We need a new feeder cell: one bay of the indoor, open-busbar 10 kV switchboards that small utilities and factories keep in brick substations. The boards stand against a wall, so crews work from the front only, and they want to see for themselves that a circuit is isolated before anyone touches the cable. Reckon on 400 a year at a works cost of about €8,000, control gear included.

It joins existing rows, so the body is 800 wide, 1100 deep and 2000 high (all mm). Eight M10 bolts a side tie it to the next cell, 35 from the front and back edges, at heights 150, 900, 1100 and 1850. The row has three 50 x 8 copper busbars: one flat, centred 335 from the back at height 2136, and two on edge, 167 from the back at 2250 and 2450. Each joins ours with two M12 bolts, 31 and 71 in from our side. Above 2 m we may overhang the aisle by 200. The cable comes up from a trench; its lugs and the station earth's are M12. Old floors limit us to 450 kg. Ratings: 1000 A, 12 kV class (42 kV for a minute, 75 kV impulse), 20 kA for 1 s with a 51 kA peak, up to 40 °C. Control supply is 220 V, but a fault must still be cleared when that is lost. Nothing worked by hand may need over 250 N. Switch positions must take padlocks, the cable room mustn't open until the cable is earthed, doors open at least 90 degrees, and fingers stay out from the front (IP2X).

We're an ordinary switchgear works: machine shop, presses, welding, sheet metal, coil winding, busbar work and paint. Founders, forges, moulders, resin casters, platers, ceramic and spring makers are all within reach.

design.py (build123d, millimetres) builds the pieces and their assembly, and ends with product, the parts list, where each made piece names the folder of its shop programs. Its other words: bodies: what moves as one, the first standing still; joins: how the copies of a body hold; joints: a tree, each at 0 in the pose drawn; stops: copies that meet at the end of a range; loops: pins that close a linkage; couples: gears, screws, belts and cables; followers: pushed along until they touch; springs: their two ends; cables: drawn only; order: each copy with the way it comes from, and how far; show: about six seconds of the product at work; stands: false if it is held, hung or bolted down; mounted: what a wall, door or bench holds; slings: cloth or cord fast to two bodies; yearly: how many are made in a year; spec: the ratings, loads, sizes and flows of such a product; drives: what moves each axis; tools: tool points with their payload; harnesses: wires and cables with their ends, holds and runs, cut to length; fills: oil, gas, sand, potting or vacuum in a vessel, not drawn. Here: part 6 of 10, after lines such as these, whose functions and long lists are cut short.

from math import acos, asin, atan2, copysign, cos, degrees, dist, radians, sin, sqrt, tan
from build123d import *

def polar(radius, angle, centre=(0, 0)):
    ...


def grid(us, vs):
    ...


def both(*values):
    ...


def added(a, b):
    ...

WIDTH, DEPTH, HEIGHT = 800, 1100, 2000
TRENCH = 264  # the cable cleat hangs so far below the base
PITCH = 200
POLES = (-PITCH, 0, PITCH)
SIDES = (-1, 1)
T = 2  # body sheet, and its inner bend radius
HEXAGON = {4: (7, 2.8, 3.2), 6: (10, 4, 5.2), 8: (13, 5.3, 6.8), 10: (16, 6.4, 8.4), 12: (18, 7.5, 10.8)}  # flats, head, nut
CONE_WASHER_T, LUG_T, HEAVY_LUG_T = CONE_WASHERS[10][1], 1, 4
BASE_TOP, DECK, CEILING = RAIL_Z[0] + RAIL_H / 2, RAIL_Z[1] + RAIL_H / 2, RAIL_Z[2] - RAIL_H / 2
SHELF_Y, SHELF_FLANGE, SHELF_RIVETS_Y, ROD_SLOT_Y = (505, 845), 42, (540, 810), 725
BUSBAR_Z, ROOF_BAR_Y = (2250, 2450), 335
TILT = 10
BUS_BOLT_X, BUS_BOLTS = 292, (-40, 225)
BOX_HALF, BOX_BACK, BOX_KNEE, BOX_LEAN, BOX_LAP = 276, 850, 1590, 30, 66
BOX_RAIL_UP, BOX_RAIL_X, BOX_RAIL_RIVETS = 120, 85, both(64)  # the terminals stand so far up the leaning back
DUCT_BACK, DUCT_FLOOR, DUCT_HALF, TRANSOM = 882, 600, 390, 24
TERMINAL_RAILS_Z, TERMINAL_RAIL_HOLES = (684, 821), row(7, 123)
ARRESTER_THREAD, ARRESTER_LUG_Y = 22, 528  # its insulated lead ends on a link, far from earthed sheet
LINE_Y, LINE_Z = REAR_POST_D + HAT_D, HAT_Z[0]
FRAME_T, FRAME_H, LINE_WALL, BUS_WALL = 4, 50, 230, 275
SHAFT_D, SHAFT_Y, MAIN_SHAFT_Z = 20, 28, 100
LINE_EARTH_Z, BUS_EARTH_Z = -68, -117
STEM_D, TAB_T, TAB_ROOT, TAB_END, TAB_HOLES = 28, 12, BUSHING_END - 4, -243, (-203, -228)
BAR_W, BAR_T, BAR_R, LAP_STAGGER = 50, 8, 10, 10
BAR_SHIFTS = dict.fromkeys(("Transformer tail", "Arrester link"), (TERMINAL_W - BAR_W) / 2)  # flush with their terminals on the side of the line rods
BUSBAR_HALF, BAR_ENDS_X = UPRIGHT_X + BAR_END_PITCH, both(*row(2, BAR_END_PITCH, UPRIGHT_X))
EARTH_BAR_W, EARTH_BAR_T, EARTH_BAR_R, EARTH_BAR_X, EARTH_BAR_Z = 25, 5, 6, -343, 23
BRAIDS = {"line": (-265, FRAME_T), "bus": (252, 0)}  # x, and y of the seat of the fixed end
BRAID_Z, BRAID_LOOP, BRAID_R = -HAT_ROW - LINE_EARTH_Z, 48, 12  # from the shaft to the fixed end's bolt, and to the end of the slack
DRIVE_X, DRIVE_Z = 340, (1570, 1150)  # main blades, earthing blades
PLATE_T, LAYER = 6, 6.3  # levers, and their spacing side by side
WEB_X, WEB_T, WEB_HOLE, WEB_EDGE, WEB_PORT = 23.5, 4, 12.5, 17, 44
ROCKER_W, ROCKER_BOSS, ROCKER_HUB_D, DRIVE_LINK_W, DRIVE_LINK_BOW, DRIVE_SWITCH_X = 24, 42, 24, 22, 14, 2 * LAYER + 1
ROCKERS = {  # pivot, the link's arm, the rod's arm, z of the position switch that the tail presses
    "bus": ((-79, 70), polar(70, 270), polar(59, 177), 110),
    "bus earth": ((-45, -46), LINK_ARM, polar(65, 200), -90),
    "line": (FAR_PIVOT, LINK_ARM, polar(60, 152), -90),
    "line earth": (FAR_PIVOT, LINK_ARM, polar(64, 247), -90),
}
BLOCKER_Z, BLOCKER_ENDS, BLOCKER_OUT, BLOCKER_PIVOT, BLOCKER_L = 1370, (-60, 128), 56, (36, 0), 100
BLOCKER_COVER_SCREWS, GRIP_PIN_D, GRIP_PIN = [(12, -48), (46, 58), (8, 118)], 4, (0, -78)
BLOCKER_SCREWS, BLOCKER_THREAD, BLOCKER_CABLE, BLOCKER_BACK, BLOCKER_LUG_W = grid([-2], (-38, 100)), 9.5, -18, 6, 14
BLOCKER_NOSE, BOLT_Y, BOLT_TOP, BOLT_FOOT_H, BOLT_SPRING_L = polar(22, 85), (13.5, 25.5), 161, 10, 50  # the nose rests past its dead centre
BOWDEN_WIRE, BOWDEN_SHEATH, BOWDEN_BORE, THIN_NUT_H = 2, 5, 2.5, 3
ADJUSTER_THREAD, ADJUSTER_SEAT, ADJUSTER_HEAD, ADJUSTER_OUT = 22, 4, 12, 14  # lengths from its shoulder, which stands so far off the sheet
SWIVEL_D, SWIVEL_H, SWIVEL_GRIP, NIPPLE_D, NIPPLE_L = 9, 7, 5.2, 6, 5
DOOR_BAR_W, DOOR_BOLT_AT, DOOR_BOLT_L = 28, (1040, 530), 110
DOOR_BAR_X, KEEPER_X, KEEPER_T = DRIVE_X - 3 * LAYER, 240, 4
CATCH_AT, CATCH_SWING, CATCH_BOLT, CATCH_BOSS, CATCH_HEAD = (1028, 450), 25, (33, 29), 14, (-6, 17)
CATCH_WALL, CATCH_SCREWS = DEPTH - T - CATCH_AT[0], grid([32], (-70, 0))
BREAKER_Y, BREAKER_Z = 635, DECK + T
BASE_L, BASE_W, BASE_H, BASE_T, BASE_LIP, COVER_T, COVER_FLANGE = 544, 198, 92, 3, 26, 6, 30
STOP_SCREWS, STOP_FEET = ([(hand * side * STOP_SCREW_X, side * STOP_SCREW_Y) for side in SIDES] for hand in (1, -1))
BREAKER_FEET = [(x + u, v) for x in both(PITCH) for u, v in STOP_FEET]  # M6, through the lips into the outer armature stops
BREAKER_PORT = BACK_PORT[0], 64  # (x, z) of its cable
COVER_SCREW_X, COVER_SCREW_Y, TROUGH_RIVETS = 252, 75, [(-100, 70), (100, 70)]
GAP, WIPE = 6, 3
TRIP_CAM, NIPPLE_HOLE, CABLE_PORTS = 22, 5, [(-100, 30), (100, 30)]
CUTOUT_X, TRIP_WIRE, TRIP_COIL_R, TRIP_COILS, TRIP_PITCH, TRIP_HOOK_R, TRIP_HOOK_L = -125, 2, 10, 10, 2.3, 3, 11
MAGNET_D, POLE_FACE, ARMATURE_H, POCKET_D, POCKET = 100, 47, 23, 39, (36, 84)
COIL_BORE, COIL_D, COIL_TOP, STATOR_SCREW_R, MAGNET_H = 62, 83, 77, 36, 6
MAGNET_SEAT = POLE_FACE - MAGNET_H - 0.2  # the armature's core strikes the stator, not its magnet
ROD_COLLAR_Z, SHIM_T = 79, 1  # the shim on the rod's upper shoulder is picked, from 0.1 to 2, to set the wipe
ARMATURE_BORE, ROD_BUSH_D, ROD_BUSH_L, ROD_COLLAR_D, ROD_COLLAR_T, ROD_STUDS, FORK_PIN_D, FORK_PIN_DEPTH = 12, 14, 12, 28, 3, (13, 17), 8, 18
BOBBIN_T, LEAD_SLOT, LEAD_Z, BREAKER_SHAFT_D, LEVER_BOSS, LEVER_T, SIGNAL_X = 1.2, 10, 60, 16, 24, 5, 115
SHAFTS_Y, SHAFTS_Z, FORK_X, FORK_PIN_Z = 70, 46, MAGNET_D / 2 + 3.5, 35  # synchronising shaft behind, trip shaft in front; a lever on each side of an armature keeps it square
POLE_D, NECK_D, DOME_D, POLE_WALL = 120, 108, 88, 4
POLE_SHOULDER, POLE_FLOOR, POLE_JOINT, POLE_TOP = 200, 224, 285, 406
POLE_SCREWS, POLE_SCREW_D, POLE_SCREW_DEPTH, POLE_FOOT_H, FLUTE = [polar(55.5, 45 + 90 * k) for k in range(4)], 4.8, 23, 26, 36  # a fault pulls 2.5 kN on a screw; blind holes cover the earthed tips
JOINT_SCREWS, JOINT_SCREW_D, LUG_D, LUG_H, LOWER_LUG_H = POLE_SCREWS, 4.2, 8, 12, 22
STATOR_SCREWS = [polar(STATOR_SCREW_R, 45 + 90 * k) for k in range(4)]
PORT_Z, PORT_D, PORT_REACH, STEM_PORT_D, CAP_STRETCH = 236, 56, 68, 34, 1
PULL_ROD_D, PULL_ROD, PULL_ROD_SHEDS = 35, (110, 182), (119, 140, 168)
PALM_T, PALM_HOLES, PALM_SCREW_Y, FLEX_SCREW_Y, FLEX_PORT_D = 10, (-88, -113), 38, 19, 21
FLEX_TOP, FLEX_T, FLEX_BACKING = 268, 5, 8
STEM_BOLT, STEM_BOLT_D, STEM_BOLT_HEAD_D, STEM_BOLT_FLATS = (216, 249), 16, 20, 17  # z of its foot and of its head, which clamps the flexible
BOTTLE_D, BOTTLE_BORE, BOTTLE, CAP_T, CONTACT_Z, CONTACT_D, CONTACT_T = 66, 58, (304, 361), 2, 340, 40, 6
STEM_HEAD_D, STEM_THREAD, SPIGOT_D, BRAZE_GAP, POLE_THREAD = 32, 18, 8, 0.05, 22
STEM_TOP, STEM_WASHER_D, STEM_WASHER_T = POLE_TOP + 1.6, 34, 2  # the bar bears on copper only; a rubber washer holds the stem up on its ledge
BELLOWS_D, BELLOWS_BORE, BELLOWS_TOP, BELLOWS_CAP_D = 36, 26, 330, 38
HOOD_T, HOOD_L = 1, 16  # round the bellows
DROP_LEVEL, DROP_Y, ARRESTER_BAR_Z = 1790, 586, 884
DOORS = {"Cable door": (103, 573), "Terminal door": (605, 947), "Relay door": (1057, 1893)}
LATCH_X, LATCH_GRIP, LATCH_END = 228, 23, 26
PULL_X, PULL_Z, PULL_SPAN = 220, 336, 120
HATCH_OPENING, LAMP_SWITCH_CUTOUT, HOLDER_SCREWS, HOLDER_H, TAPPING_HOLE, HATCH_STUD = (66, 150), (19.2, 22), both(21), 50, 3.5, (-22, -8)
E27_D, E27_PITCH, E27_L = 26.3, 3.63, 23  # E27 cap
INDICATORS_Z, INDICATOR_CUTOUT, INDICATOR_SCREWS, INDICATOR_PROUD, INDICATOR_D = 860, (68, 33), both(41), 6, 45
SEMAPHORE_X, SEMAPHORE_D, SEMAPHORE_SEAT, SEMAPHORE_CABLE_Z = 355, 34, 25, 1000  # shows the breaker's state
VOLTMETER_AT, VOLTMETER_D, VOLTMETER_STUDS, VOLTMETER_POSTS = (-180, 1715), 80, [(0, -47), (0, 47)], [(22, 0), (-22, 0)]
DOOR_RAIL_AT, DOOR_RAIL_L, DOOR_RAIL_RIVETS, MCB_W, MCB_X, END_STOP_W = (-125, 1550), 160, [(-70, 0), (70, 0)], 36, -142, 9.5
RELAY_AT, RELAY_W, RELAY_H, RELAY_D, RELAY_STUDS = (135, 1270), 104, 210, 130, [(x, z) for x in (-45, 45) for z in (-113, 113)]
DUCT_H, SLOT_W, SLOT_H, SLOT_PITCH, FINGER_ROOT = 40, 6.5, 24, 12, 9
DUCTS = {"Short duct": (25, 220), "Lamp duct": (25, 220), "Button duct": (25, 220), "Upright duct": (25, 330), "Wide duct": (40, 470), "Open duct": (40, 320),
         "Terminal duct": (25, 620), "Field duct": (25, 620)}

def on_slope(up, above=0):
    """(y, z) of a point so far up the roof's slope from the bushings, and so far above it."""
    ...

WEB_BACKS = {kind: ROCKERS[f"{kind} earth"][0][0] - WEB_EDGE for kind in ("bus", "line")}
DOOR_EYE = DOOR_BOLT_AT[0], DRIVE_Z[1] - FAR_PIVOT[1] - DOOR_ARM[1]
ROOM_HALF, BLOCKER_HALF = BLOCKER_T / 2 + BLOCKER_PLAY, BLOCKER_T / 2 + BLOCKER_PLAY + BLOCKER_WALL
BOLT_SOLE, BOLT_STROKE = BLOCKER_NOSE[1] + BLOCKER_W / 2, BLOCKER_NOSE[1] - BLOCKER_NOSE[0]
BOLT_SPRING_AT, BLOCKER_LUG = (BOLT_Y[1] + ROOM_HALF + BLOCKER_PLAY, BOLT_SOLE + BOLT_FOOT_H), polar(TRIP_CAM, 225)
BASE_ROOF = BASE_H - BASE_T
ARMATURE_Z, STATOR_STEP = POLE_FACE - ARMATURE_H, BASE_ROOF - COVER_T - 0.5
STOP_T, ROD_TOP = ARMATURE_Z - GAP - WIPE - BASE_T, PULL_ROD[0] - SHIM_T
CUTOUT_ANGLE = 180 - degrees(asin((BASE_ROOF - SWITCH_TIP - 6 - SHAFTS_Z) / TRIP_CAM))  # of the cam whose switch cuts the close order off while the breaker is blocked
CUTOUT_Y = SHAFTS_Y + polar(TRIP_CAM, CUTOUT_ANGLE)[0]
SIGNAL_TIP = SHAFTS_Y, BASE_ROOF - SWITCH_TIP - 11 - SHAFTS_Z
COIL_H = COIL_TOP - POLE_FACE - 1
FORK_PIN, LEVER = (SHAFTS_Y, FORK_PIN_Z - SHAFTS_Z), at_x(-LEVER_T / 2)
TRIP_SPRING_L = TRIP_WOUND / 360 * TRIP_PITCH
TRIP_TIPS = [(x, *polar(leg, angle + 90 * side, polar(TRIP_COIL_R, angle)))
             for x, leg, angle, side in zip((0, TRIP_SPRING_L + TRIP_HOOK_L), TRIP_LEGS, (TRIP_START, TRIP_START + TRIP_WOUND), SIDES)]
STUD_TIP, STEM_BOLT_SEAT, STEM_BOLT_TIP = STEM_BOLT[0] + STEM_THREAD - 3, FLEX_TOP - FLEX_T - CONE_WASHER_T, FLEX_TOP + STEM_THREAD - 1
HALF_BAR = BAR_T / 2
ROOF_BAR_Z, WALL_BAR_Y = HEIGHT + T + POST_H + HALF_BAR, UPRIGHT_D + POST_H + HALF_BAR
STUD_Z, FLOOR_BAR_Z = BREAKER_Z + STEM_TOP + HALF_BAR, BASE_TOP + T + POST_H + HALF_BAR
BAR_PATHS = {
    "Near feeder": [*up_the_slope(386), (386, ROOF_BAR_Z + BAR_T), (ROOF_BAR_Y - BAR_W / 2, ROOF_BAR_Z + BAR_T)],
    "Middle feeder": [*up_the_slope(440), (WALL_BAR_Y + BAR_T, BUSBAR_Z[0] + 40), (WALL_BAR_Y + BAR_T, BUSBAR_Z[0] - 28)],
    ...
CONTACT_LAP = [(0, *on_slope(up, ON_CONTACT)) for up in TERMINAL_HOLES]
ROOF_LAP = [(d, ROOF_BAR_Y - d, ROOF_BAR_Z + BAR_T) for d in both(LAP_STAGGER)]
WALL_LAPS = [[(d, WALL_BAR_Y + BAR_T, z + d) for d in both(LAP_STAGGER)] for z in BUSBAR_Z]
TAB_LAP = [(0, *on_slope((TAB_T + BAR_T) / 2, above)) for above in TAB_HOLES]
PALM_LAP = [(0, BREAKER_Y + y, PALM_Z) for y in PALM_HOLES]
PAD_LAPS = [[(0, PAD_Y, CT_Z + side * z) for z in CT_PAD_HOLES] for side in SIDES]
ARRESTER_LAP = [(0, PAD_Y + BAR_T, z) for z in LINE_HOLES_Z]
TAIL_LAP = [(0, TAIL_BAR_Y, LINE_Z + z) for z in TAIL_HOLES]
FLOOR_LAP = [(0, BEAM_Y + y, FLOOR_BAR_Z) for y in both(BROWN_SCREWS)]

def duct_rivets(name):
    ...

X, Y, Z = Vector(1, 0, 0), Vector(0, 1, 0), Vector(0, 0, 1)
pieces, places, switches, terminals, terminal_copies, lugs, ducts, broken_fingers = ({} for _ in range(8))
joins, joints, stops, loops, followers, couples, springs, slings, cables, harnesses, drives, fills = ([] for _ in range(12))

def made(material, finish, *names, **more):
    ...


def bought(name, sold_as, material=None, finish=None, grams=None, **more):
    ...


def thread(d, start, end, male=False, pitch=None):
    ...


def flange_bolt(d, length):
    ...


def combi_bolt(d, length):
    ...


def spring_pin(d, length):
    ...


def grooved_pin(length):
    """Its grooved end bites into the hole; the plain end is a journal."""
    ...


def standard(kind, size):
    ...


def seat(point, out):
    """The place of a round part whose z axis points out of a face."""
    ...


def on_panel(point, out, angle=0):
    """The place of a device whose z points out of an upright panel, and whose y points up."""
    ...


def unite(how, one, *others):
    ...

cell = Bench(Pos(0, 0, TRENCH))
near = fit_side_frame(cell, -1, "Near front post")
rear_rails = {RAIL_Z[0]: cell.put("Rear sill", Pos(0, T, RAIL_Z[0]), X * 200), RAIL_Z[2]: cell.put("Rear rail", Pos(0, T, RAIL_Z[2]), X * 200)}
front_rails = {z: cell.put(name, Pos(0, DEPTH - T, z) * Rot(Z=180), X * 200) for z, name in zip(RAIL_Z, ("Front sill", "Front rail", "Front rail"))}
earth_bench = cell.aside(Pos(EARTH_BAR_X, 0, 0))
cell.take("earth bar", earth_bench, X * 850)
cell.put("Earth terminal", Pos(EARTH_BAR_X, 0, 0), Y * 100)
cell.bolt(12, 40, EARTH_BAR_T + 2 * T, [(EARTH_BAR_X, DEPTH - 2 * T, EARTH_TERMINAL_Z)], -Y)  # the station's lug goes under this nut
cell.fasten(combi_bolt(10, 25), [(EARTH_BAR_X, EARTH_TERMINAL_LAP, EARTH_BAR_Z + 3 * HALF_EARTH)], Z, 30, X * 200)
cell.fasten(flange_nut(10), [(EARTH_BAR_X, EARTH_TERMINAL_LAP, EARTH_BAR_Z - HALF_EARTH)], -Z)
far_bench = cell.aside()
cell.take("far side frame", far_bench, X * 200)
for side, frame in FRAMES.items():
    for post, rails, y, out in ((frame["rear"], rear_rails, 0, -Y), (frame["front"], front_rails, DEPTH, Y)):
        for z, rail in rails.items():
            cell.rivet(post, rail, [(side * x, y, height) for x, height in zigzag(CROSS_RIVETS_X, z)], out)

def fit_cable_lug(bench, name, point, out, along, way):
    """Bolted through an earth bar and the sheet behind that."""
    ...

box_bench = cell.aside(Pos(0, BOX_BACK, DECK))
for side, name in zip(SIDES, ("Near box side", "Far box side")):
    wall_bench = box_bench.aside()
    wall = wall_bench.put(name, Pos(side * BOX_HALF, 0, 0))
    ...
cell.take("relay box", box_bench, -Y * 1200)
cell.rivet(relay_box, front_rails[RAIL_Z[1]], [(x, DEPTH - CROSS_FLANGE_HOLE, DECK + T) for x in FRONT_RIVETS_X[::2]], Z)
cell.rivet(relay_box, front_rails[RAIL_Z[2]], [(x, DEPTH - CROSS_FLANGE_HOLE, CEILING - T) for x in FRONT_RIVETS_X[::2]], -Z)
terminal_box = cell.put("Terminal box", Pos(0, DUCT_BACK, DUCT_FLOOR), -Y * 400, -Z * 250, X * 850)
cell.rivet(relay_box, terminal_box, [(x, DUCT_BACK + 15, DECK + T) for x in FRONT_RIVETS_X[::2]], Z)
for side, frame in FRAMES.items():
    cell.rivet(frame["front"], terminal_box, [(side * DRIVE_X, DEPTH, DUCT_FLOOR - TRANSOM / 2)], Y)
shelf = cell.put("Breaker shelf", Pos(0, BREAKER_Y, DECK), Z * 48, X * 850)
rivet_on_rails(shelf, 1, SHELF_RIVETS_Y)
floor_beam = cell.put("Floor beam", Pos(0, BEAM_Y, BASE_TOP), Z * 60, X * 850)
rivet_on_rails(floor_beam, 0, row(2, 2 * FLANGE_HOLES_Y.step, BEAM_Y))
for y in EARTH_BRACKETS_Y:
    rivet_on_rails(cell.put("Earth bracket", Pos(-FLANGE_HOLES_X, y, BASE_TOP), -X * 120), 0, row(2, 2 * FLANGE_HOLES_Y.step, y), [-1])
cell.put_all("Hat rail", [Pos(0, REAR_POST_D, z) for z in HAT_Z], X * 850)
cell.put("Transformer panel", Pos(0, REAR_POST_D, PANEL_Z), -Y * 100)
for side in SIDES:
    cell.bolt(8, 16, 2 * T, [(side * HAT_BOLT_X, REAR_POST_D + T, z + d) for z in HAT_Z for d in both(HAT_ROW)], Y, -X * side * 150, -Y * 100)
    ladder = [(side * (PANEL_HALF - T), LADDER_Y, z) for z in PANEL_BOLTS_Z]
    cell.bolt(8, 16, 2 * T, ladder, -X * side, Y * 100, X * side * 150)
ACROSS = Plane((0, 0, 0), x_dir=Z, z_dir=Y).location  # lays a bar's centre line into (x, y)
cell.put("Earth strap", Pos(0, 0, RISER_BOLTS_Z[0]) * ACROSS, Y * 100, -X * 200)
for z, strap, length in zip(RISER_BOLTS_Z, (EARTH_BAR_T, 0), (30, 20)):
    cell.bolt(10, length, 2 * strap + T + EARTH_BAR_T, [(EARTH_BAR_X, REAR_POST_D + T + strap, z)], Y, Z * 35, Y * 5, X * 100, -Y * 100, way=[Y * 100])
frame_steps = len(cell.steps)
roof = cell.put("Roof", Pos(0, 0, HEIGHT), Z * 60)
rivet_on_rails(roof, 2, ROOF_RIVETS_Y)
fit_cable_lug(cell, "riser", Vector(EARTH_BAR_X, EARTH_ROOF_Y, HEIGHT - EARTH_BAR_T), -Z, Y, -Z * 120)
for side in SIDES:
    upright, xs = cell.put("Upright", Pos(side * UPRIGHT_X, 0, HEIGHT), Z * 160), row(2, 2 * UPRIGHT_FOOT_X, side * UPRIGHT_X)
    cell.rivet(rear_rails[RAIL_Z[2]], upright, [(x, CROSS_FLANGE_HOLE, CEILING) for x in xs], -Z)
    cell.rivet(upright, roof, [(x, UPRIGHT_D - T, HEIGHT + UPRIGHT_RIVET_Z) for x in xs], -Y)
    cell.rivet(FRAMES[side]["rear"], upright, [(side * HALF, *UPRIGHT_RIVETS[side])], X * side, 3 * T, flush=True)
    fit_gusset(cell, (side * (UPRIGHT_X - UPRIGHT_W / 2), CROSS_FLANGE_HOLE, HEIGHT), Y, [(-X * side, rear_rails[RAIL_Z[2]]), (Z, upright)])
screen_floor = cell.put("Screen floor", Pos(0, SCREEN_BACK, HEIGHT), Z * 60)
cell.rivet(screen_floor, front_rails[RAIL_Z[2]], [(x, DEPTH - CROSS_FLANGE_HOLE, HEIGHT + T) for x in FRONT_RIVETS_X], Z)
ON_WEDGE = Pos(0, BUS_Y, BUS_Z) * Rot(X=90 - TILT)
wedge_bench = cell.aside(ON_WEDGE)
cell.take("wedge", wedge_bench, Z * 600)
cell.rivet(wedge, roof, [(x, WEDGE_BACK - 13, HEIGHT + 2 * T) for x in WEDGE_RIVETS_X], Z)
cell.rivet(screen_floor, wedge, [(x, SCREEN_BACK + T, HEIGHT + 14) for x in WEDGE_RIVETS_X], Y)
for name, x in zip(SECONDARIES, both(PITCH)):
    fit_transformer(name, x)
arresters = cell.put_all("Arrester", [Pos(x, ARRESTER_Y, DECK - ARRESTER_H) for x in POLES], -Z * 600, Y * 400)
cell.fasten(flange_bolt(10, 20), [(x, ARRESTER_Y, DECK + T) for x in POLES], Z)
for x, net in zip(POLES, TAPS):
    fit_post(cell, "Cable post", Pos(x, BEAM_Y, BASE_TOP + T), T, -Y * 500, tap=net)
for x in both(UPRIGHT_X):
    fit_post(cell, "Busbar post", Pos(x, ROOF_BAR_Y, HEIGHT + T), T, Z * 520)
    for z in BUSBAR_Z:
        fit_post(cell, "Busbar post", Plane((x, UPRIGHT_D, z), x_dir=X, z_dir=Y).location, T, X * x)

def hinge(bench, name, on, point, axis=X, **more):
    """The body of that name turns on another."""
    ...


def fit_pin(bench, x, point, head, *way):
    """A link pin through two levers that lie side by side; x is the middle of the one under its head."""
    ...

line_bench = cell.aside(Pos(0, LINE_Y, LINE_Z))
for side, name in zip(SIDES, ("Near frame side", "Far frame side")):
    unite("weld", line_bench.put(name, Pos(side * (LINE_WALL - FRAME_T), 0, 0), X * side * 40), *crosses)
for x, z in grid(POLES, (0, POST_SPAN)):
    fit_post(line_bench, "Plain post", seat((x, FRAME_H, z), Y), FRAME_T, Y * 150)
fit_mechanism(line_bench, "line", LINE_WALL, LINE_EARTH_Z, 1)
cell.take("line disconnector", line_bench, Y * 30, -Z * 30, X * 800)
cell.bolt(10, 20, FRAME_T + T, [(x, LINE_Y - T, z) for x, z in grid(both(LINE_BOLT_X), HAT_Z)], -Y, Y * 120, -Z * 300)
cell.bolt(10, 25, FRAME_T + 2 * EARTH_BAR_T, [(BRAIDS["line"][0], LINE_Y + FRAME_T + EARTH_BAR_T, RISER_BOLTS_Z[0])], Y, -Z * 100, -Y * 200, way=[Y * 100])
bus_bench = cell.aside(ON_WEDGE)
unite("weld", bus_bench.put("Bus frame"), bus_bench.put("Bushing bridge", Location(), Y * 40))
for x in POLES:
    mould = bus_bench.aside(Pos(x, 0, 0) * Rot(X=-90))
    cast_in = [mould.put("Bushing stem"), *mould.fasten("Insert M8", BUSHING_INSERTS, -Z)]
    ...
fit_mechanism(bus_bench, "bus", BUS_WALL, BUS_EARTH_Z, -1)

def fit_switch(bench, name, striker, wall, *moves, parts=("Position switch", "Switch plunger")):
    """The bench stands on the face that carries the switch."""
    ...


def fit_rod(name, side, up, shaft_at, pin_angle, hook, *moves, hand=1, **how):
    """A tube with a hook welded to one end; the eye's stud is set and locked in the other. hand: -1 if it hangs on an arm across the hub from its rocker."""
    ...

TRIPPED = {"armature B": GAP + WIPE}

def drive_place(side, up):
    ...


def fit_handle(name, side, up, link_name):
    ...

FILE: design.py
def fit_drives(kind, side, *link_names):
    """The frame goes into the post with both its rockers; their switches and handles follow."""
    frame, ups, strikers = cell.aside(), {kind: 1, f"{kind} earth": -1}, {}
    plates = frame.put_all("Drive backing", [drive_place(side, up) for up in ups.values()])
    for x in both(WEB_X + WEB_T / 2):
        unite("weld", frame.put(f"{kind.capitalize()} drive web", drive_place(side, 1) * Pos(x, 0, 0), -Y * 40), *plates)
    for name, up in ups.items():
        bench, pivot, lever, out = frame.on(drive_place(side, up)), ROCKERS[name][0], f"{name} rocker", X * side * up
        arm = bench.aside(Pos(0, *pivot), lever)
        strikers[name] = arm.put(lever.capitalize(), Pos(2 * LAYER, 0, 0))
        hub = arm.put("Rocker hub", seat((0.3 - WEB_X, 0, 0), X), -X * 60)
        unite("weld", strikers[name], hub)
        if name == "line earth":
            unite("weld", hub, arm.put("Line earth arm", Pos(-2 * LAYER, 0, 0), -X * 60))
        bench.take(lever, arm, -Y * 200)
        bench.fasten(standard("Hex bolt", "M12x70"), [out * (WEB_X + WEB_T) + (0, *pivot)], out, 80)
        bench.fasten(standard("Lock nut", "M12"), [-out * (WEB_X + WEB_T) + (0, *pivot)], -out, 25)
        hinge(bench, lever, "frame", (2 * LAYER, *pivot), -X)
    cell.take(f"{kind} drive frame", frame, -Y * 150, Vector(-side * 13, 0, 20), -Y * 100, X * side * 200)
    for (name, up), link_name in zip(ups.items(), link_names):
        z = ROCKERS[name][3]
        switch = Plane((DRIVE_SWITCH_X, -T, z), x_dir=Z * z, z_dir=-Y)
        fit_switch(cell.on(drive_place(side, up) * switch.location), f"{name} switch", strikers[name], T, X * 60, Z * 230, Y * switch.y_dir.X * side * up * 200)
        fit_handle(name, side, up, link_name)


fit_drives("line", 1, "Line drive link", "Line drive link")
made("structural steel S355", "zinc steel", "Door bar")
made("structural steel S355", "zinc steel", "Door catch", threads=[thread(10, *[(x, *CATCH_BOLT) for x in both(PLATE_T / 2)])])
made("mild steel S235", "zinc steel", "Catch bracket", threads=[thread(10, (x, CATCH_WALL, z), (x, CATCH_WALL - PLATE_T, z)) for x, z in CATCH_SCREWS])
door_bar = cell.on(body="door bar")
door_bar.put("Door bar", Pos(DOOR_BAR_X, *DOOR_EYE), Z * 100, -Y * 17.5, Z * 1400)
fit_pin(cell.on(body="line earth rocker"), DOOR_BAR_X, DOOR_EYE, -1, -X * 10, -Z * 30, -Y * 200, X * 200)
hinge(cell, "door bar", "line earth rocker", (DOOR_BAR_X, *DOOR_EYE))
loops.append({"between": ["door bar", "frame"], "type": "slot", "at": cell.point(DOOR_BAR_X, DOOR_BOLT_AT[0], DUCT_FLOOR + T / 2), "axis": [1, 0, 0], "along": [0, 0, 1]})
LINE_SHAFT, LINE_EARTH_SHAFT = ((LINE_Y + SHAFT_Y, LINE_Z + z) for z in (MAIN_SHAFT_Z, LINE_EARTH_Z))
# Each rod hangs on the hole of its disc that keeps it off the dead centre
fit_rod("line earth", 1, -1, LINE_EARTH_SHAFT, 90, "Rod hook", Vector(0, *polar(1900, 80)), hand=-1, turn={"at": cell.point(DRIVE_X, ROD_SLOT_Y, DECK), "axis": [1, 0, 0], "angle": 42})
fit_rod("line", 1, 1, LINE_SHAFT, 165, "Rod hook", Z * 70, Y * 20, Z * 630, Vector(0, *polar(1200, 45)))
cell.on(ON_WEDGE).take("bus disconnector", bus_bench, Y * 700)
cell.on(ON_WEDGE).bolt(8, 16, FRAME_T + T, [(x, FRAME_T, z) for x, z in grid(both(BUS_BOLT_X), BUS_BOLTS)], Y, Vector(0, *polar(300, 180 + TILT)), Vector(0, *polar(1000, 90 + TILT)))
under_wedge, downward = cell.on(ON_WEDGE * Pos(0, 0, BUS_EARTH_Z + BRAID_Z)), Vector(0, *polar(1, 180 + TILT))
under_wedge.put("Earth cross bar", ACROSS, downward * 245, X.cross(downward) * -250, X * 800)
under_wedge.bolt(10, 25, T + 2 * EARTH_BAR_T, [(BRAIDS["bus"][0], EARTH_BAR_T, 0)], Y, downward * 225)
fit_cable_lug(under_wedge, "cross bar", Vector(-BRAIDS["bus"][0], -T - EARTH_BAR_T, 0), -Y, 2 * Z - X, downward * 205)
fit_drives("bus", -1, "Bus drive link", "Bus earth drive link")
fit_rod("bus earth", -1, -1, on_slope(BUS_EARTH_Z, SHAFT_Y), 150 - TILT, "Rod crook", -Y * 110, Z * 1400)
fit_rod("bus", -1, 1, on_slope(MAIN_SHAFT_Z, SHAFT_Y), 75 - TILT, "Rod crook", Vector(0, *polar(1100, 105)))

# Vacuum breaker
made("mild steel S235", "#9a9c88 paint", "Breaker base")
made("mild steel S235", "zinc steel", "Breaker cover",
     threads=[thread(6, (COVER_SCREW_X - BASE_L / 2, y, BASE_ROOF), (COVER_SCREW_X - BASE_L / 2, y, BASE_ROOF - COVER_T)) for y in both(COVER_SCREW_Y)])
made("galvanised steel DX51D", "zinc steel", "Breaker trough")
made("structural steel S355", "zinc steel", "Breaker shaft", "Sync lever", "Trip lever", "Signal lever", "Trip cam", "Latch cam")
made("PC V0", "#dcdcda plastic", "Pole ring")
made("mild steel S235", "zinc steel", "Armature stop", threads=[thread(6, (*at, 0), (*at, STOP_T)) for at in STOP_SCREWS + STOP_FEET])
made("mild steel S235", "zinc steel", "Armature")
made("mild steel S235", "zinc steel", "Stator", threads=[thread(6, (*at, BASE_ROOF), (*at, POCKET[1])) for at in STATOR_SCREWS])
made("copper winding", "copper", "Actuator coil")
made("PA6-GF30 V0", "black plastic", "Coil former")
made("stainless steel 303", "stainless steel", "Armature rod",
     threads=[thread(10, (0, 0, ARMATURE_Z - WIPE - ROD_STUDS[0]), (0, 0, ARMATURE_Z - WIPE), True), thread(10, (0, 0, ROD_TOP + ROD_STUDS[1]), (0, 0, ROD_TOP), True)])
made("spring steel", "blackened steel", "Opening spring", "Contact spring", "Trip spring")
made("free-cutting steel 11SMnPb30", "zinc steel", "Drive stud", threads=[thread(10, (0, 0, STUD_TIP), (0, 0, STEM_BOLT[0]), True)])
made("alloy steel 42CrMo4", "zinc steel", "Stem bolt",
     threads=[thread(10, (0, 0, STEM_BOLT_TIP), (0, 0, STEM_BOLT_SEAT + 3), True), thread(10, (0, 0, STEM_BOLT[0]), (0, 0, STEM_BOLT[0] + STEM_THREAD))])
made("cast epoxy", "#e2e0de plastic", "Drive insulator")
made("PC V0", "clear", "Lower housing", "Upper housing")
made("rubber EPDM", "black rubber", "Port cap")
made("copper ETP", "silver", "Breaker palm", threads=[thread(6, (0, y, 0), (0, y, PALM_T)) for y in both(PALM_SCREW_Y)])
made("ceramic Al2O3", "white", "Bottle")
made("nickel alloy Kovar", "stainless steel", "Bottle lid", "Bottle foot")
made("stainless steel 304", "stainless steel", "Vapour shield", "Bellows hood", "Bellows")
made("copper-chromium contact", "copper", "Vacuum contact")
made("copper OFHC", "silver", "Fixed stem", threads=[thread(10, (0, 0, STEM_TOP), (0, 0, STEM_TOP - POLE_THREAD))])
made("copper OFHC", "silver", "Moving stem", threads=[thread(10, (0, 0, FLEX_TOP), (0, 0, FLEX_TOP + STEM_THREAD))])
made("silicone LSR", "#f2f2f0 plastic", "Bottle jacket")
bought("Stem washer", "flat silicone washer 26 x 34 x 2", "silicone", "#f2f2f0 plastic", 1)
bought("Flexible", "laminated copper foil connector, twin loop, 2 x 200 mm2, press-welded and silvered at its holes, with a steel nut plate M8 on each foot", "copper", "copper", 380,
       threads=[thread(8, (0, y, 0), (0, y, FLEX_T + FLEX_BACKING)) for y in both(FLEX_SCREW_Y)])
bought("Wipe shim", "shim ring DIN 988 10 x 16 x 1", "steel", "steel", 1)
bought("Ring magnet", "ring magnet 100 x 83 x 6, neodymium N42SH, axial", "neodymium magnet", "nickel", 110)  # latches the pole shut; the trip pulse puts 230 kA/m on it, of the 1590 that it bears
bought("Rod bush", "wrapped bush 12 x 14 x 12, PTFE lined", "steel", "steel", 4)


def fit_interrupter(pole, contact):
    """Brazed shut under vacuum, jacketed, and given its flexible."""
    bench = pole.aside()
    moving = bench.on(body=contact)
    foot = bench.put("Bottle foot", Pos(0, 0, BOTTLE[0]))
    bellows = bench.put("Bellows", Pos(0, 0, BOTTLE[0]), Z * 40)
    stem = moving.put("Moving stem", Location(), Z * 80)
    hood = moving.put("Bellows hood", Pos(0, 0, CONTACT_Z - CONTACT_T - HOOD_L), Z * 40)
    lower = moving.put("Vacuum contact", Pos(0, 0, CONTACT_Z - CONTACT_T), Z * 40)
    bottle = bench.put("Bottle", Pos(0, 0, BOTTLE[0]), Z * 60)
    shield = bench.put("Vapour shield", Location(), Z * 60)
    head = bench.aside()
    fixed = head.put("Fixed stem")
    lid = head.put("Bottle lid", Pos(0, 0, BOTTLE[1]), -Z * 40)
    upper = head.put("Vacuum contact", Pos(0, 0, CONTACT_Z), -Z * 40)
    bench.take(f"{contact} head", head, Z * 80)
    jacket = bench.put("Bottle jacket", Location(), X * 100)
    joins.extend([jacket, piece, "overmould"] for piece in (foot, bottle, lid, fixed))
    flexible = bench.put("Flexible", Pos(0, 0, POLE_FLOOR + PALM_T), -Z * 40)
    springs.append({"copy": flexible, "from": ["frame", pole.point(0, 14, POLE_FLOOR + PALM_T)], "to": [contact, pole.point(0, 6, FLEX_TOP)]})  # it only bends with the stroke
    moving.put("Conical washer", Pos(0, 0, STEM_BOLT_SEAT), X * 40)
    moving.put("Stem bolt", Location(), -Z * 60)  # 35 N m, with one spanner on its flats and one on the stem's
    pole.take(f"{contact} interrupter", bench, Z * 200)
    joins.extend([a, b, "braze"] for a, b in ((bellows, foot), (lower, stem), (hood, stem), (bottle, foot), (lid, bottle), (lid, fixed), (upper, fixed), (shield, bottle)))
    springs.append({"copy": bellows, "from": ["frame", pole.point(0, 0, BOTTLE[0])], "to": [contact, pole.point(0, 0, BELLOWS_TOP)]})  # a seal, brazed to the stem too
    followers.append({"joint": contact, "between": [lower, upper], "toward": 1})
    fills.append({"in": bottle, "of": "vacuum", "litres": 0.08})

def fit_column(pole, contact):
    """All that stands above the base is built on the bench, where its joints can be reached from both ends."""
    bench = pole.aside()
    lower = bench.put("Lower housing")
    bench.put("Breaker palm", Pos(0, 0, POLE_FLOOR), -Y * 130)
    bench.fasten(flange_bolt(6, 12), [(0, y, POLE_FLOOR - POLE_WALL) for y in both(PALM_SCREW_Y)], -Z, 150)
    unite("press", lower, *bench.fasten("Port cap", [(0, PORT_REACH, PORT_Z)], Y))
    fit_interrupter(bench, contact)
    bench.fasten(combi_bolt(8, 25), [(0, y, POLE_FLOOR) for y in both(FLEX_SCREW_Y)], -Z, 170)
    mould = bench.aside(body=contact)
    cast_in = mould.step([mould.copy("Drive stud"), mould.copy("Insert M10", seat((0, 0, PULL_ROD[0]), -Z))])
    insulator = mould.put("Drive insulator", Location(), X * 100)
    joins.extend([insulator, piece, "overmould"] for piece in cast_in)
    bench.take(insulator.lower(), mould, -Z * 150)
    bench.put("Upper housing", Location(), Z * 200)
    bench.fasten(standard("Tapping screw", "4.2x32"), [(*at, POLE_JOINT + LUG_H) for at in JOINT_SCREWS], Z, 200)
    bench.on(body=contact).put("Wipe shim", Pos(0, 0, ROD_TOP), -Z * 40)
    pole.take(lower.lower(), bench, Z * 400)
    pole.fasten(standard("Tapping screw", f"{POLE_SCREW_D}x25"), [(*at, BASE_ROOF) for at in POLE_SCREWS], -Z, 120)


def fit_pole(pole, phase):
    name, contact = f"armature {phase}", f"contact {phase}"
    plunger, moving = pole.on(body=name), pole.on(body=contact)
    magnet = pole.aside()
    stator = magnet.put("Stator")
    spool = magnet.aside(Pos(0, 0, COIL_TOP - COIL_H))
    former = spool.put("Coil former")
    unite("glue", former, spool.put("Actuator coil", in_place="wound"), stator)
    magnet.take(former.lower(), spool, -Z * 40)
    unite("press", stator, magnet.put("Rod bush", Pos(0, 0, POCKET[1]), Z * 40))
    pole.take(stator.lower(), magnet, -Z * 120)
    pole.fasten(standard("Flush screw", "M5x12"), [(*at, BASE_H - 0.1) for at in STATOR_SCREWS], Z)
    unite("glue", breaker_base, pole.put("Pole ring", Pos(0, 0, BASE_H), Z * 400))
    fit_column(pole, contact)
    moving.put("Armature rod", Location(), -Z * 150)  # both threads of the insulator go home on their shoulders with 8 N m and thread locker
    for spring, body, top in (("Contact spring", contact, ROD_COLLAR_Z), ("Opening spring", "frame", POCKET[1])):
        copy = plunger.put(spring, Pos(0, 0, POCKET[0]), -Z * 100)
        springs.append({"copy": copy, "from": [name, pole.point(0, 0, POCKET[0])], "to": [body, pole.point(0, 0, top)]})
    cup = plunger.aside()
    armature = cup.put("Armature")
    unite("glue", armature, cup.put("Ring magnet", Pos(0, 0, MAGNET_SEAT), Z * 40))
    pole.take(name, cup, -Z * 100)
    for side in SIDES:
        unite("press", armature, plunger.put(grooved_pin(24), seat((side * (FORK_X + 4.5), 0, FORK_PIN_Z), -X * side), X * side * 26, -Z * 100))
    moving.fasten(standard("Lock nut", "M10"), [(0, 0, ARMATURE_Z - WIPE)], -Z)
    stop = pole.put("Armature stop", Pos(0, 0, BASE_T), -Z * 40, turn={"at": pole.point(0, 0, 0), "axis": [0, 0, 1], "angle": 90})
    pole.fasten(standard("Cap screw", "M6x12"), [(*at, 0) for at in STOP_SCREWS], -Z)
    joints.append({"name": name, "type": "slide", "on": "frame", "moves": name, "at": pole.point(0, 0, POCKET[0]), "axis": [0, 0, -1], "range": [0, GAP + WIPE]})
    joints.append({"name": contact, "type": "slide", "on": name, "moves": contact, "at": pole.point(0, 0, POCKET[0]), "axis": [0, 0, 1], "range": [0, WIPE]})
    stops.extend([{"joint": name, "at": 0, "between": [armature, stator]}, {"joint": name, "at": GAP + WIPE, "between": [armature, stop]}])
    loops.append({"between": ["sync shaft", name], "type": "slot", "at": pole.point(-FORK_X, 0, FORK_PIN_Z), "axis": [1, 0, 0], "along": pole.way(Vector(0, *FORK_PIN).normalized())})
    # With the gap shut: 2440 mm2 of magnet at 1.1 T and 1820 mm2 of core at 1.4 T, against 2150 N of springs; the coil adds a quarter to the flux. The brake is this latch
    drives.append({"joint": name, "by": [stator, armature], "rated": 2600, "peak": 4000, "speed": 1000, "brake": True})


def fit_adjuster(bench, point, out, wall=0, *way):
    """Its lock nut lies on the sheet; wall: what lies between that and a second nut. Returns the seat of the sheath, in the cell."""
    bench.fasten("Cable adjuster", [point], out, ADJUSTER_THREAD - ADJUSTER_OUT + 4, *way)
    if wall:
        bench.fasten(standard("Thin nut", "M6"), [point - out * wall], -out, 20, X * 10, -out * 20)
    return Vector(bench.point(*point + out * (ADJUSTER_OUT + ADJUSTER_SEAT))) - Z * TRENCH


signal_seat = fit_adjuster(cell, Vector(SIGNAL_X, BREAKER_Y, DECK), -Z, T)
SWIVEL_AT, SWIVEL_OFF = added((SHAFTS_Y, SHAFTS_Z), BLOCKER_LUG), (LEVER_T + SWIVEL_H) / 2
breaker = cell.aside(Pos(0, BREAKER_Y, BREAKER_Z))
breaker_base = breaker.put("Breaker base")
forks = [("Trip lever" if (x, u) == (0, -FORK_X) else "Sync lever", Pos(x + u, 0, 0)) for x, u in grid(POLES, both(FORK_X))] + [("Signal lever", Pos(SIGNAL_X, 0, 0))]
cams = [("Trip cam", place) for place in (*[Pos(x - SWIVEL_OFF, 0, 0) * Rot(X=45) for x, _ in CABLE_PORTS], Pos(CUTOUT_X, 0, 0) * Rot(X=CUTOUT_ANGLE - 180))]
for body, y, levers in (("sync shaft", -SHAFTS_Y, forks), ("trip shaft", SHAFTS_Y, [*cams, ("Latch cam", Pos(-FORK_X, 0, 0))])):
    shaft_bench = breaker.aside(Pos(0, y, SHAFTS_Z), body)
    bar = shaft_bench.put("Breaker shaft", Rot(Y=90))
    unite("weld", bar, *shaft_bench.step([shaft_bench.copy(*lever) for lever in levers], X * 600))
    breaker.take(body, shaft_bench, Z * 15, X * 600)
    hinge(shaft_bench, body, "frame", (0, 0, 0))
coils = breaker.on(Pos(CUTOUT_X - LEVER_T - TRIP_SPRING_L, SHAFTS_Y, SHAFTS_Z))
springs.append({"copy": coils.put("Trip spring", Location(), -X * 200), "from": ["frame", coils.point(*TRIP_TIPS[0])], "to": ["trip shaft", coils.point(*TRIP_TIPS[1])]})
fit_switch(breaker.on(Plane((CUTOUT_X, CUTOUT_Y, BASE_ROOF), x_dir=X, z_dir=-Z).location), "cut-out switch", f"Trip cam-{len(cams)}", BASE_T, Y * 50, Z * 120)
for phase, x in zip("ABC", POLES):
    fit_pole(breaker.on(Pos(x, 0, 0)), phase)
fit_switch(breaker.on(Plane((SIGNAL_X, 0, BASE_ROOF), x_dir=Y, z_dir=-Z).location), "auxiliary switch", "Signal lever-1", BASE_T, -Y * 35, Z * 120,
           parts=("Twin switch", "Twin switch plunger"))
for side in SIDES:
    breaker.put("Breaker cover", Pos(side * BASE_L / 2, 0, 0) * Rot(Z=90 - 90 * side), X * side * 60)
breaker.fasten(standard("Hex bolt", "M6x10"), [(*at, BASE_H) for at in grid(both(COVER_SCREW_X), both(COVER_SCREW_Y))], Z)
trough = breaker.put("Breaker trough", Pos(0, BASE_W / 2, 0), Y * 40)
breaker.rivet(trough, breaker_base, [(x, BASE_W / 2 + T, z) for x, z in TROUGH_RIVETS], Y, T + BASE_T)
unite("snap", trough, *breaker.fasten("Grommet", [(BREAKER_PORT[0], BASE_W / 2 + T, BREAKER_PORT[1])], Y))
trip_seats = [fit_adjuster(breaker, Vector(x, BASE_W / 2 + T, z), Y, T + BASE_T) for x, z in CABLE_PORTS]
for x, _ in CABLE_PORTS:
    swivel = breaker.on(Plane((x - SWIVEL_H / 2, *SWIVEL_AT), x_dir=Y, z_dir=X).location, "trip shaft")
    swivel.put("Cable swivel", Location(), Z * 8, -Y * 60)
    swivel.put(standard("Clip", "4"), Plane((0, 0, -SWIVEL_GRIP), x_dir=Y, z_dir=-Z).location, -Y * 60)
    swivel.put("Cable nipple", seat((-SWIVEL_D / 2, 0, SWIVEL_H / 2), -X), -Y * 60)
cell.take("breaker", breaker, Z * 15, -X * 750)
cell.fasten(flange_bolt(6, 16), [(x, BREAKER_Y + y, DECK) for x, y in BREAKER_FEET], -Z)

# Blockers on the front posts, and the semaphore
made("aluminium 6061-T6", "black anodised", "Blocker cover")
made("aluminium 6061-T6", "black anodised", "Blocker case",
     threads=[thread(5, (x, 0, z), (x, BLOCKER_THREAD, z)) for x, z in BLOCKER_SCREWS] + [thread(4, (ROOM_HALF, *at), (-BLOCKER_HALF, *at)) for at in BLOCKER_COVER_SCREWS]
     + [thread(6, (0, 0, BLOCKER_CABLE), (0, BLOCKER_BACK, BLOCKER_CABLE))])
made("alloy steel 42CrMo4", "zinc steel", "Cable swivel")
bought("Cable nipple", "swaged nipple 6 x 5 for a Bowden wire of 2", "steel", "zinc steel", 1)
bought("Cable adjuster", "Bowden cable adjuster M6 x 22, with a lock nut and a socket for a sheath of 5", "steel", "zinc steel", 8,
       threads=[thread(6, (0, 0, 0), (0, 0, ADJUSTER_OUT - ADJUSTER_THREAD), True)])
made("structural steel S355", "blackened steel", "Blocker lever", "Blocker bolt")
made("spring steel", "blackened steel", "Bolt spring")
bought("Blocker grip", "paddle grip for flat bar 16 x 8, with a cross hole, yellow", "PA6", "#eba21c plastic", 30)
SEMAPHORE = "semaphore position indicator, cable driven, with return spring, 22 mm fixing"
PANEL_THREAD = [thread(22, (0, 0, 0), (0, 0, -12), True, 1.5)]
bought("Semaphore case", SEMAPHORE, "PA6", "black plastic", 25, threads=PANEL_THREAD)
bought("Semaphore disc", SEMAPHORE, "PA6", "#c8303c plastic", 3)


def bowden_cable(start, way, end):
    """Wire and sheath. way: the points and directions of the sheath on the frame, from seat to seat."""
    sheath = [["frame", cell.point(*point), cell.way(toward)] for point, toward in way]
    cables.append({"d": BOWDEN_WIRE, "finish": "steel", "through": [start, *sheath, end]})
    cables.append({"d": BOWDEN_SHEATH, "finish": "black plastic", "through": sheath})


def fit_blocker(kind, side):
    name, slide, behind = f"{kind} blocker", f"{kind} blocker bolt", DEPTH + WEB_BACKS[kind]
    bench = cell.aside(Pos(side * DRIVE_X, DEPTH, BLOCKER_Z))
    case = bench.put("Blocker case")
    unite("press", case, bench.put(grooved_pin(16), seat((-BLOCKER_HALF, *BLOCKER_PIVOT), X), X * 40))
    arm = bench.on(Pos(0, *BLOCKER_PIVOT), name)
    lever = arm.put("Blocker lever", Location(), X * 40)
    unite("press", lever, arm.put("Blocker grip", Location(), -Z * 40), *arm.fasten(spring_pin(GRIP_PIN_D, 20), [(-10, *GRIP_PIN)], X))
    bolt = bench.on(body=slide).put("Blocker bolt", Location(), X * 40)
    foot = Vector(0, *BOLT_SPRING_AT)
    springs.append({"copy": bench.put("Bolt spring", Pos(foot), X * 40), "from": [slide, bench.point(*foot)], "to": ["frame", bench.point(*foot + Z * BOLT_SPRING_L)]})
    bench.put("Blocker cover", Location(), X * 40)
    bench.fasten(standard("Pan screw", "M4x12"), [(BLOCKER_HALF, *at) for at in BLOCKER_COVER_SCREWS], X)
    cell.take(name, bench, -Z * 25, Y * 300)
    first = fit_adjuster(cell, Vector(side * DRIVE_X, DEPTH - T, BLOCKER_Z + BLOCKER_CABLE), -Y, 0, Vector(-side * 16, 0, -20), Y * (WEB_BACKS[kind] + 4), -X * side * 24, -Y * 400)
    cell.on(cell.at.inverse() * bench.at).fasten(flange_bolt(5, 10), [(x, -T, z) for x, z in BLOCKER_SCREWS], -Y, 15, Y * WEB_BACKS[kind], -X * side * 40, -Y * 400)
    hinge(arm, name, "frame", (0, 0, 0), range=[0, 90], after=TRIPPED, holds_by=[bolt, lever])  # the lever itself trips a breaker that is still closed
    stops.extend({"joint": name, "at": at, "between": [lever, case]} for at in (0, 90))
    joints.append({"name": slide, "type": "slide", "on": "frame", "moves": slide, "at": bench.point(0, sum(BOLT_Y) / 2, 100), "axis": [0, 0, -1], "range": [-0.5, round(BOLT_STROKE + 0.5, 1)]})
    followers.append({"joint": slide, "between": [bolt, lever], "toward": 1})
    x, last = side * (BOX_HALF + 10), trip_seats[side > 0]
    way = [(first, -Y), ((side * (DRIVE_X - 10), behind, BLOCKER_Z - 30), Vector(-side, -2, -1).normalized()),
           ((x, behind - 50, BLOCKER_Z - 130), -Z), ((x, behind - 50, DECK + 80), -Z), ((x, BOX_BACK + 15, DECK + 12), -Y),
           ((side * PITCH, BOX_BACK - 25, DECK + 12), -X * side), (last, -Y)]
    bowden_cable([name, arm.point(0, *BLOCKER_LUG), cell.way(-Y)], way, ["trip shaft", breaker.point(last.X, SWIVEL_AT[0] - SWIVEL_D / 2 - NIPPLE_L, SWIVEL_AT[1]), cell.way(-Y)])


for side, kind in zip(SIDES, ("bus", "line")):
    fit_blocker(kind, side)
couples.append({"follows": "trip shaft", "drive": "line blocker", "ratio": 1, "cable": True})  # the bus blocker's cable turns it in the same way
semaphore = cell.on(on_panel((SEMAPHORE_X, DEPTH, INDICATORS_Z), Y))
semaphore.step([semaphore.copy("Semaphore case"), semaphore.copy("Semaphore disc", body="semaphore")], Z * 60)
semaphore.fasten("Panel nut", [(0, 0, -T)], -Z, SEMAPHORE_D + 1, X * 200, Z * 100)
hinge(semaphore, "semaphore", "frame", (0, 0, 0), Z)
bowden_cable(["sync shaft", breaker.point(SIGNAL_X, 0, SHAFTS_Z + SIGNAL_TIP[1]), cell.way(-Z)],
             [(signal_seat, -Z), ((SIGNAL_X, BREAKER_Y + 50, SEMAPHORE_CABLE_Z - 15), Y), ((SIGNAL_X, DUCT_BACK, SEMAPHORE_CABLE_Z), Y), ((BOX_HALF - 40, DUCT_BACK + 90, DECK - 110), X),
              ((SEMAPHORE_X, DEPTH - 80, INDICATORS_Z), Y), ((SEMAPHORE_X, DEPTH - SEMAPHORE_SEAT, INDICATORS_Z), Y)],
             ["semaphore", semaphore.point(0, 0, -20), cell.way(Y)])
couples.append({"follows": "semaphore", "drive": "sync shaft", "ratio": -14, "cable": True})

# Bars
made("copper ETP", "tin", "Outer busbar", "Middle busbar", *BAR_PATHS)
link_y, link_z = BAR_PATHS["Arrester link"][0]
made("copper ETP", "tin", "Arrester link", threads=[thread(6, *[(0, ARRESTER_LUG_Y - link_y, ARRESTER_BAR_Z + d - link_z) for d in both(HALF_BAR)])])
bought("Combi nut", "combi nut M10, class 8, with a captive conical spring washer 23 x 2.5, zinc plated", "steel", "zinc steel", 17,
       threads=[thread(10, (0, 0, CONE_WASHER_T), (0, 0, CONE_WASHER_T + HEXAGON[10][2]))])


def screw_down(bench, lap, out, length):
    bench.fasten(combi_bolt(10, length), [Vector(point) + out * HALF_BAR for point in lap], out, length + 5)


def bolt_lap(bench, lap, out, other, length, *way):
    """lap: holes on a bar's centre line; out: toward the nuts, which lie on that bar; other: what lies under the heads, in mm."""
    bench.fasten(flange_bolt(10, length), [Vector(point) - out * (HALF_BAR + other) for point in lap], -out, length + 5, *way)
    bench.fasten("Combi nut", [Vector(point) + out * HALF_BAR for point in lap], out, 25, *way)


def fit_bar(bench, name, *moves):
    return bench.put(name, Pos(BAR_SHIFTS.get(name, 0), *BAR_PATHS[name][0]), *moves)


ABOVE_SLOPE, DOWN_SLOPE = Vector(0, *polar(1, 90 - TILT)), Vector(0, *polar(1, -TILT))
for name, point, along, out in (("Outer busbar", (ROOF_BAR_Y, ROOF_BAR_Z), -X, Z), ("Middle busbar", (WALL_BAR_Y, BUSBAR_Z[0]), X, Y), ("Outer busbar", (WALL_BAR_Y, BUSBAR_Z[1]), X, Y)):
    cell.put(name, Plane((0, *point), x_dir=along, z_dir=-out).location, X * 850)
    cell.fasten(combi_bolt(12, 35), [Vector(x, *point) + out * HALF_BAR for x in BAR_ENDS_X], out)
for x, feeder, lap, out in zip(POLES[::-1], ("Far feeder", "Middle feeder", "Near feeder"), (*WALL_LAPS[::-1], ROOF_LAP), (Y, Y, Z)):
    pole, aside = cell.on(Pos(x, 0, 0)), -X * (x + 500)
    fit_bar(pole, feeder, Y * 15, Z * 400)
    bolt_lap(pole, CONTACT_LAP, ABOVE_SLOPE, BAR_T, 30)
    bolt_lap(pole, lap, out, BAR_T, 30)
    pole.fasten("Stem washer", [(0, BREAKER_Y, BREAKER_Z + POLE_TOP)], Z)
    fit_bar(pole, "Drop bar", Z * 3, -Y * 60, aside)
    bolt_lap(pole, TAB_LAP, -DOWN_SLOPE, TAB_T, 35, -Z * 30, aside)
    pole.fasten(combi_bolt(10, 30), [(0, BREAKER_Y, STUD_Z + HALF_BAR)], Z)
    if x:
        fit_bar(pole, "Transformer tail", Y * 20, Z * 250, aside)
        fit_bar(pole, "Transformer link", X * x)
        screw_down(pole, PAD_LAPS[0] + PAD_LAPS[1], Y, 20)
    else:
        fit_bar(pole, "Middle link", Z * 250, aside)
    bolt_lap(pole, PALM_LAP, Z, PALM_T, 35)
    lugs[arresters[POLES.index(x)]] = fit_bar(pole, "Arrester link", -Z * 20, aside), Vector(x, ARRESTER_LUG_Y, ARRESTER_BAR_Z - HALF_BAR)
    bolt_lap(pole, ARRESTER_LAP, Y, 2 * BAR_T, 40, -X * 60, -Y * 400)
    pole.fasten(flange_bolt(6, 10), [(0, ARRESTER_LUG_Y, ARRESTER_BAR_Z - HALF_BAR - LUG_T)], -Z)
    fit_bar(pole, "Cable link", aside)
    bolt_lap(pole, TAIL_LAP, Y, BAR_T, 30)
    screw_down(pole, FLOOR_LAP, Z, 25)

# Doors and control gear
made("steel DC01", "#d0d0cd paint", *DOORS, "Conduit bracket")
made("PC", "clear", "Window pane")
made("mild steel S235", "#d0d0cd paint", "Door keeper")
made("galvanised steel DX51D", "zinc steel", "Lamp hatch")
HINGE, LATCH = "cabinet hinge 68 x 42 with a stop at 100 degrees, die-cast, black", "quarter-turn latch M22, double-bit insert, grip 23"
for name in ("Hinge post leaf", "Hinge door leaf"):
    bought(name, HINGE, "zinc", "black paint", 45)
bought("Latch housing", LATCH, "zinc", "chrome", 35, threads=PANEL_THREAD)
bought("Latch insert", LATCH, "zinc", "chrome", 22, threads=[thread(5, (0, 0, -LATCH_END), (0, 0, 12 - LATCH_END))])
bought("Latch tongue", "tongue 34 for a quarter-turn latch, square 8", "steel", "zinc steel", 18)
bought("Panel nut", "panel nut M22 x 1.5", "zinc", "black", 8, threads=[thread(22, (0, 0, 0), (0, 0, 6), pitch=1.5)])
bought("Door pull", "bow handle 120 centres, M6, black", "PA6", "black plastic", 55, threads=[thread(6, (0, 0, z), (0, 12, z)) for z in both(PULL_SPAN / 2)])
bought("Grommet", "rubber grommet for a 20 mm hole, 20 x 15, 2 mm panel", "rubber", "white rubber", 2, flexible=True)
bought("Large grommet", "rubber grommet for a 40 mm hole, 40 x 32, 2 mm panel", "rubber", "black rubber", 7, flexible=True)
LAMPS = {"Yellow lamp": "#e2a822", "Green lamp": "#12957a", "Red lamp": "#c8303c"}
for name, colour in LAMPS.items():
    bought(name, f"LED indicator lamp, 22 mm fixing, 220 V AC/DC 1 W, {name.split()[0].lower()}", "PC", f"{colour} plastic", 20, threads=PANEL_THREAD)
BUTTON, SWITCH = "control push button, 22 mm fixing, 10 A, twin contact block", "rotary cam switch 16 A, 2 positions 0-1, 2-pole, plate 48 x 48, 22 mm fixing"
bought("Push button", BUTTON, "PA6", "black plastic", 20, threads=PANEL_THREAD)
bought("Contact block", BUTTON, "PA6", "#ee8a2c plastic", 30, threads=[thread(22, (0, 0, -T), (0, 0, -12), pitch=1.5)])
bought("Switch knob", SWITCH, "PA6", "black plastic", 30, threads=[thread(22, (0, 0, 0), (0, 0, 9), pitch=1.5)])
bought("Switch body", SWITCH, "PA6", "#2f5c96 plastic", 90, threads=[thread(22, (0, 0, 8), (0, 0, -T), True, 1.5)])
bought("Service socket", "panel socket 2-pole 220 V for a hand generator, 22 mm fixing", "zinc", "chrome", 25, threads=PANEL_THREAD)
bought("Voltmeter", "panel voltmeter 104 x 104, 100 V input, 2 W", "bakelite", "black plastic", 300, threads=[thread(4, (*at, -12), (*at, 0), True) for at in VOLTMETER_STUDS])
AMMETER, FLAG, RELAY = "panel meter 72 x 72, ammeter 1000/5 A", "flag relay 220 V 2 W, flush", "protection relay, overcurrent and earth fault, 5 A, 220 V 10 W, also powered by its current transformers"
bought("Ammeter", AMMETER, "PC", "#303034 plastic", 190)
bought("Ammeter clamp", AMMETER, "PA6", "black plastic", 10)
bought("Flag relay", FLAG, "PC", "#c9c9c2 plastic", 140)
bought("Flag relay clamp", FLAG, "PA6", "#c9c9c2 plastic", 6)

bought("Protection relay", RELAY, "steel", "black paint", 2400, threads=[thread(4, (*at, -12), (*at, 0), True) for at in RELAY_STUDS])
bought("Relay plugs", RELAY, "PA6", "#4aa35c plastic", 100)
bought("Relay terminals", RELAY, "PA6", "white plastic", 50)
bought("Controller", "vacuum breaker control unit with closing capacitor, 220 V 55 W, with a back-up supply from two current transformers 5 A, a position input and a fault contact", "ABS", "#e2e2dc plastic", 1500)
bought("Test block", "test terminal block for metering, 380 V 16 A", "bakelite", "black plastic", 400)
bought("Energy meter", "energy meter 3-phase 100 V 5 A 2 W, surface mounted", "PC", "#d9dcdf plastic", 1100)
bought("Rectifier", "bridge rectifier 600 V 25 A, 28 x 28", "epoxy", "black plastic", 20)
bought("Miniature breaker", "circuit breaker 2-pole C5 400 V", "PA6", "#e6e6e0 plastic", 210)
bought("End stop", "end stop for DIN rail 35, 9.5 wide", "PA6", "#c9c9c2 plastic", 9)
bought("Voltage indicator", "voltage presence indicator 6 to 12 kV for capacitive insulators, 3 LEDs, 96 x 42", "PC", "#303034 plastic", 120)
bought("Lamp holder", "batten lamp holder E27, 250 V 4 A", "bakelite", "black plastic", 60,
       threads=[thread(E27_D, (0, 0, HOLDER_H), (0, 0, HOLDER_H - E27_L), pitch=E27_PITCH), *[thread(4, (0, v, 0), (0, v, 8)) for v in HOLDER_SCREWS]])
bought("Bulb", "LED bulb A60 E27, 230 V 8 W", "PC", "white plastic", 30, threads=[thread(E27_D, (0, 0, 6), (0, 0, E27_L), True, E27_PITCH)])
bought("Lamp switch", "snap-in rocker switch with thermal overload cut-out, 2-pole, 250 V 2 A", "PA6", "black plastic", 12)
DIN_RAILS = {"Door rail": (DOOR_RAIL_L, [u for u, _ in DOOR_RAIL_RIVETS]), "Box rail": (200, BOX_RAIL_RIVETS), "Terminal rail": (750, TERMINAL_RAIL_HOLES[1::2])}
for name, (length, _) in DIN_RAILS.items():
    bought(name, f"DIN rail 35 x 7.5, {length} long", "steel", "zinc steel", round(0.33 * length))


def fit_din_rail(bench, panel, name, devices, *moves):
    """devices: the name and x of each."""
    rail = bench.put(name, Location(), *moves)
    bench.rivet(rail, panel, [(u, 0, 1) for u in DIN_RAILS[name][1]], Z, T + 1)
    devices = [bench.put(device, Pos(x, 0, 0), Z * 400) for device, x in devices]
    unite("snap", rail, *devices)
    return devices


def fit_duct(bench, panel, name, *moves):
    wide, length = DUCTS[name]
    sold_as = f"slotted wiring duct {wide} x {DUCT_H}, {length} long"
    duct = bench.put(bought(name, sold_as, "PVC", "#8f919e plastic", round(length * wide / 100)), Location(), *moves)
    bench.rivet(duct, panel, [(u, 0, T) for u in duct_rivets(name)], Z)
    ducts[name], broken_fingers[name] = cell.at.inverse() * bench.at, set()
    if name != "Open duct":
        bench.put(bought(f"{name} cover", sold_as, "PVC", "#8f919e plastic", round(length * wide / 300)), Location(), *moves)
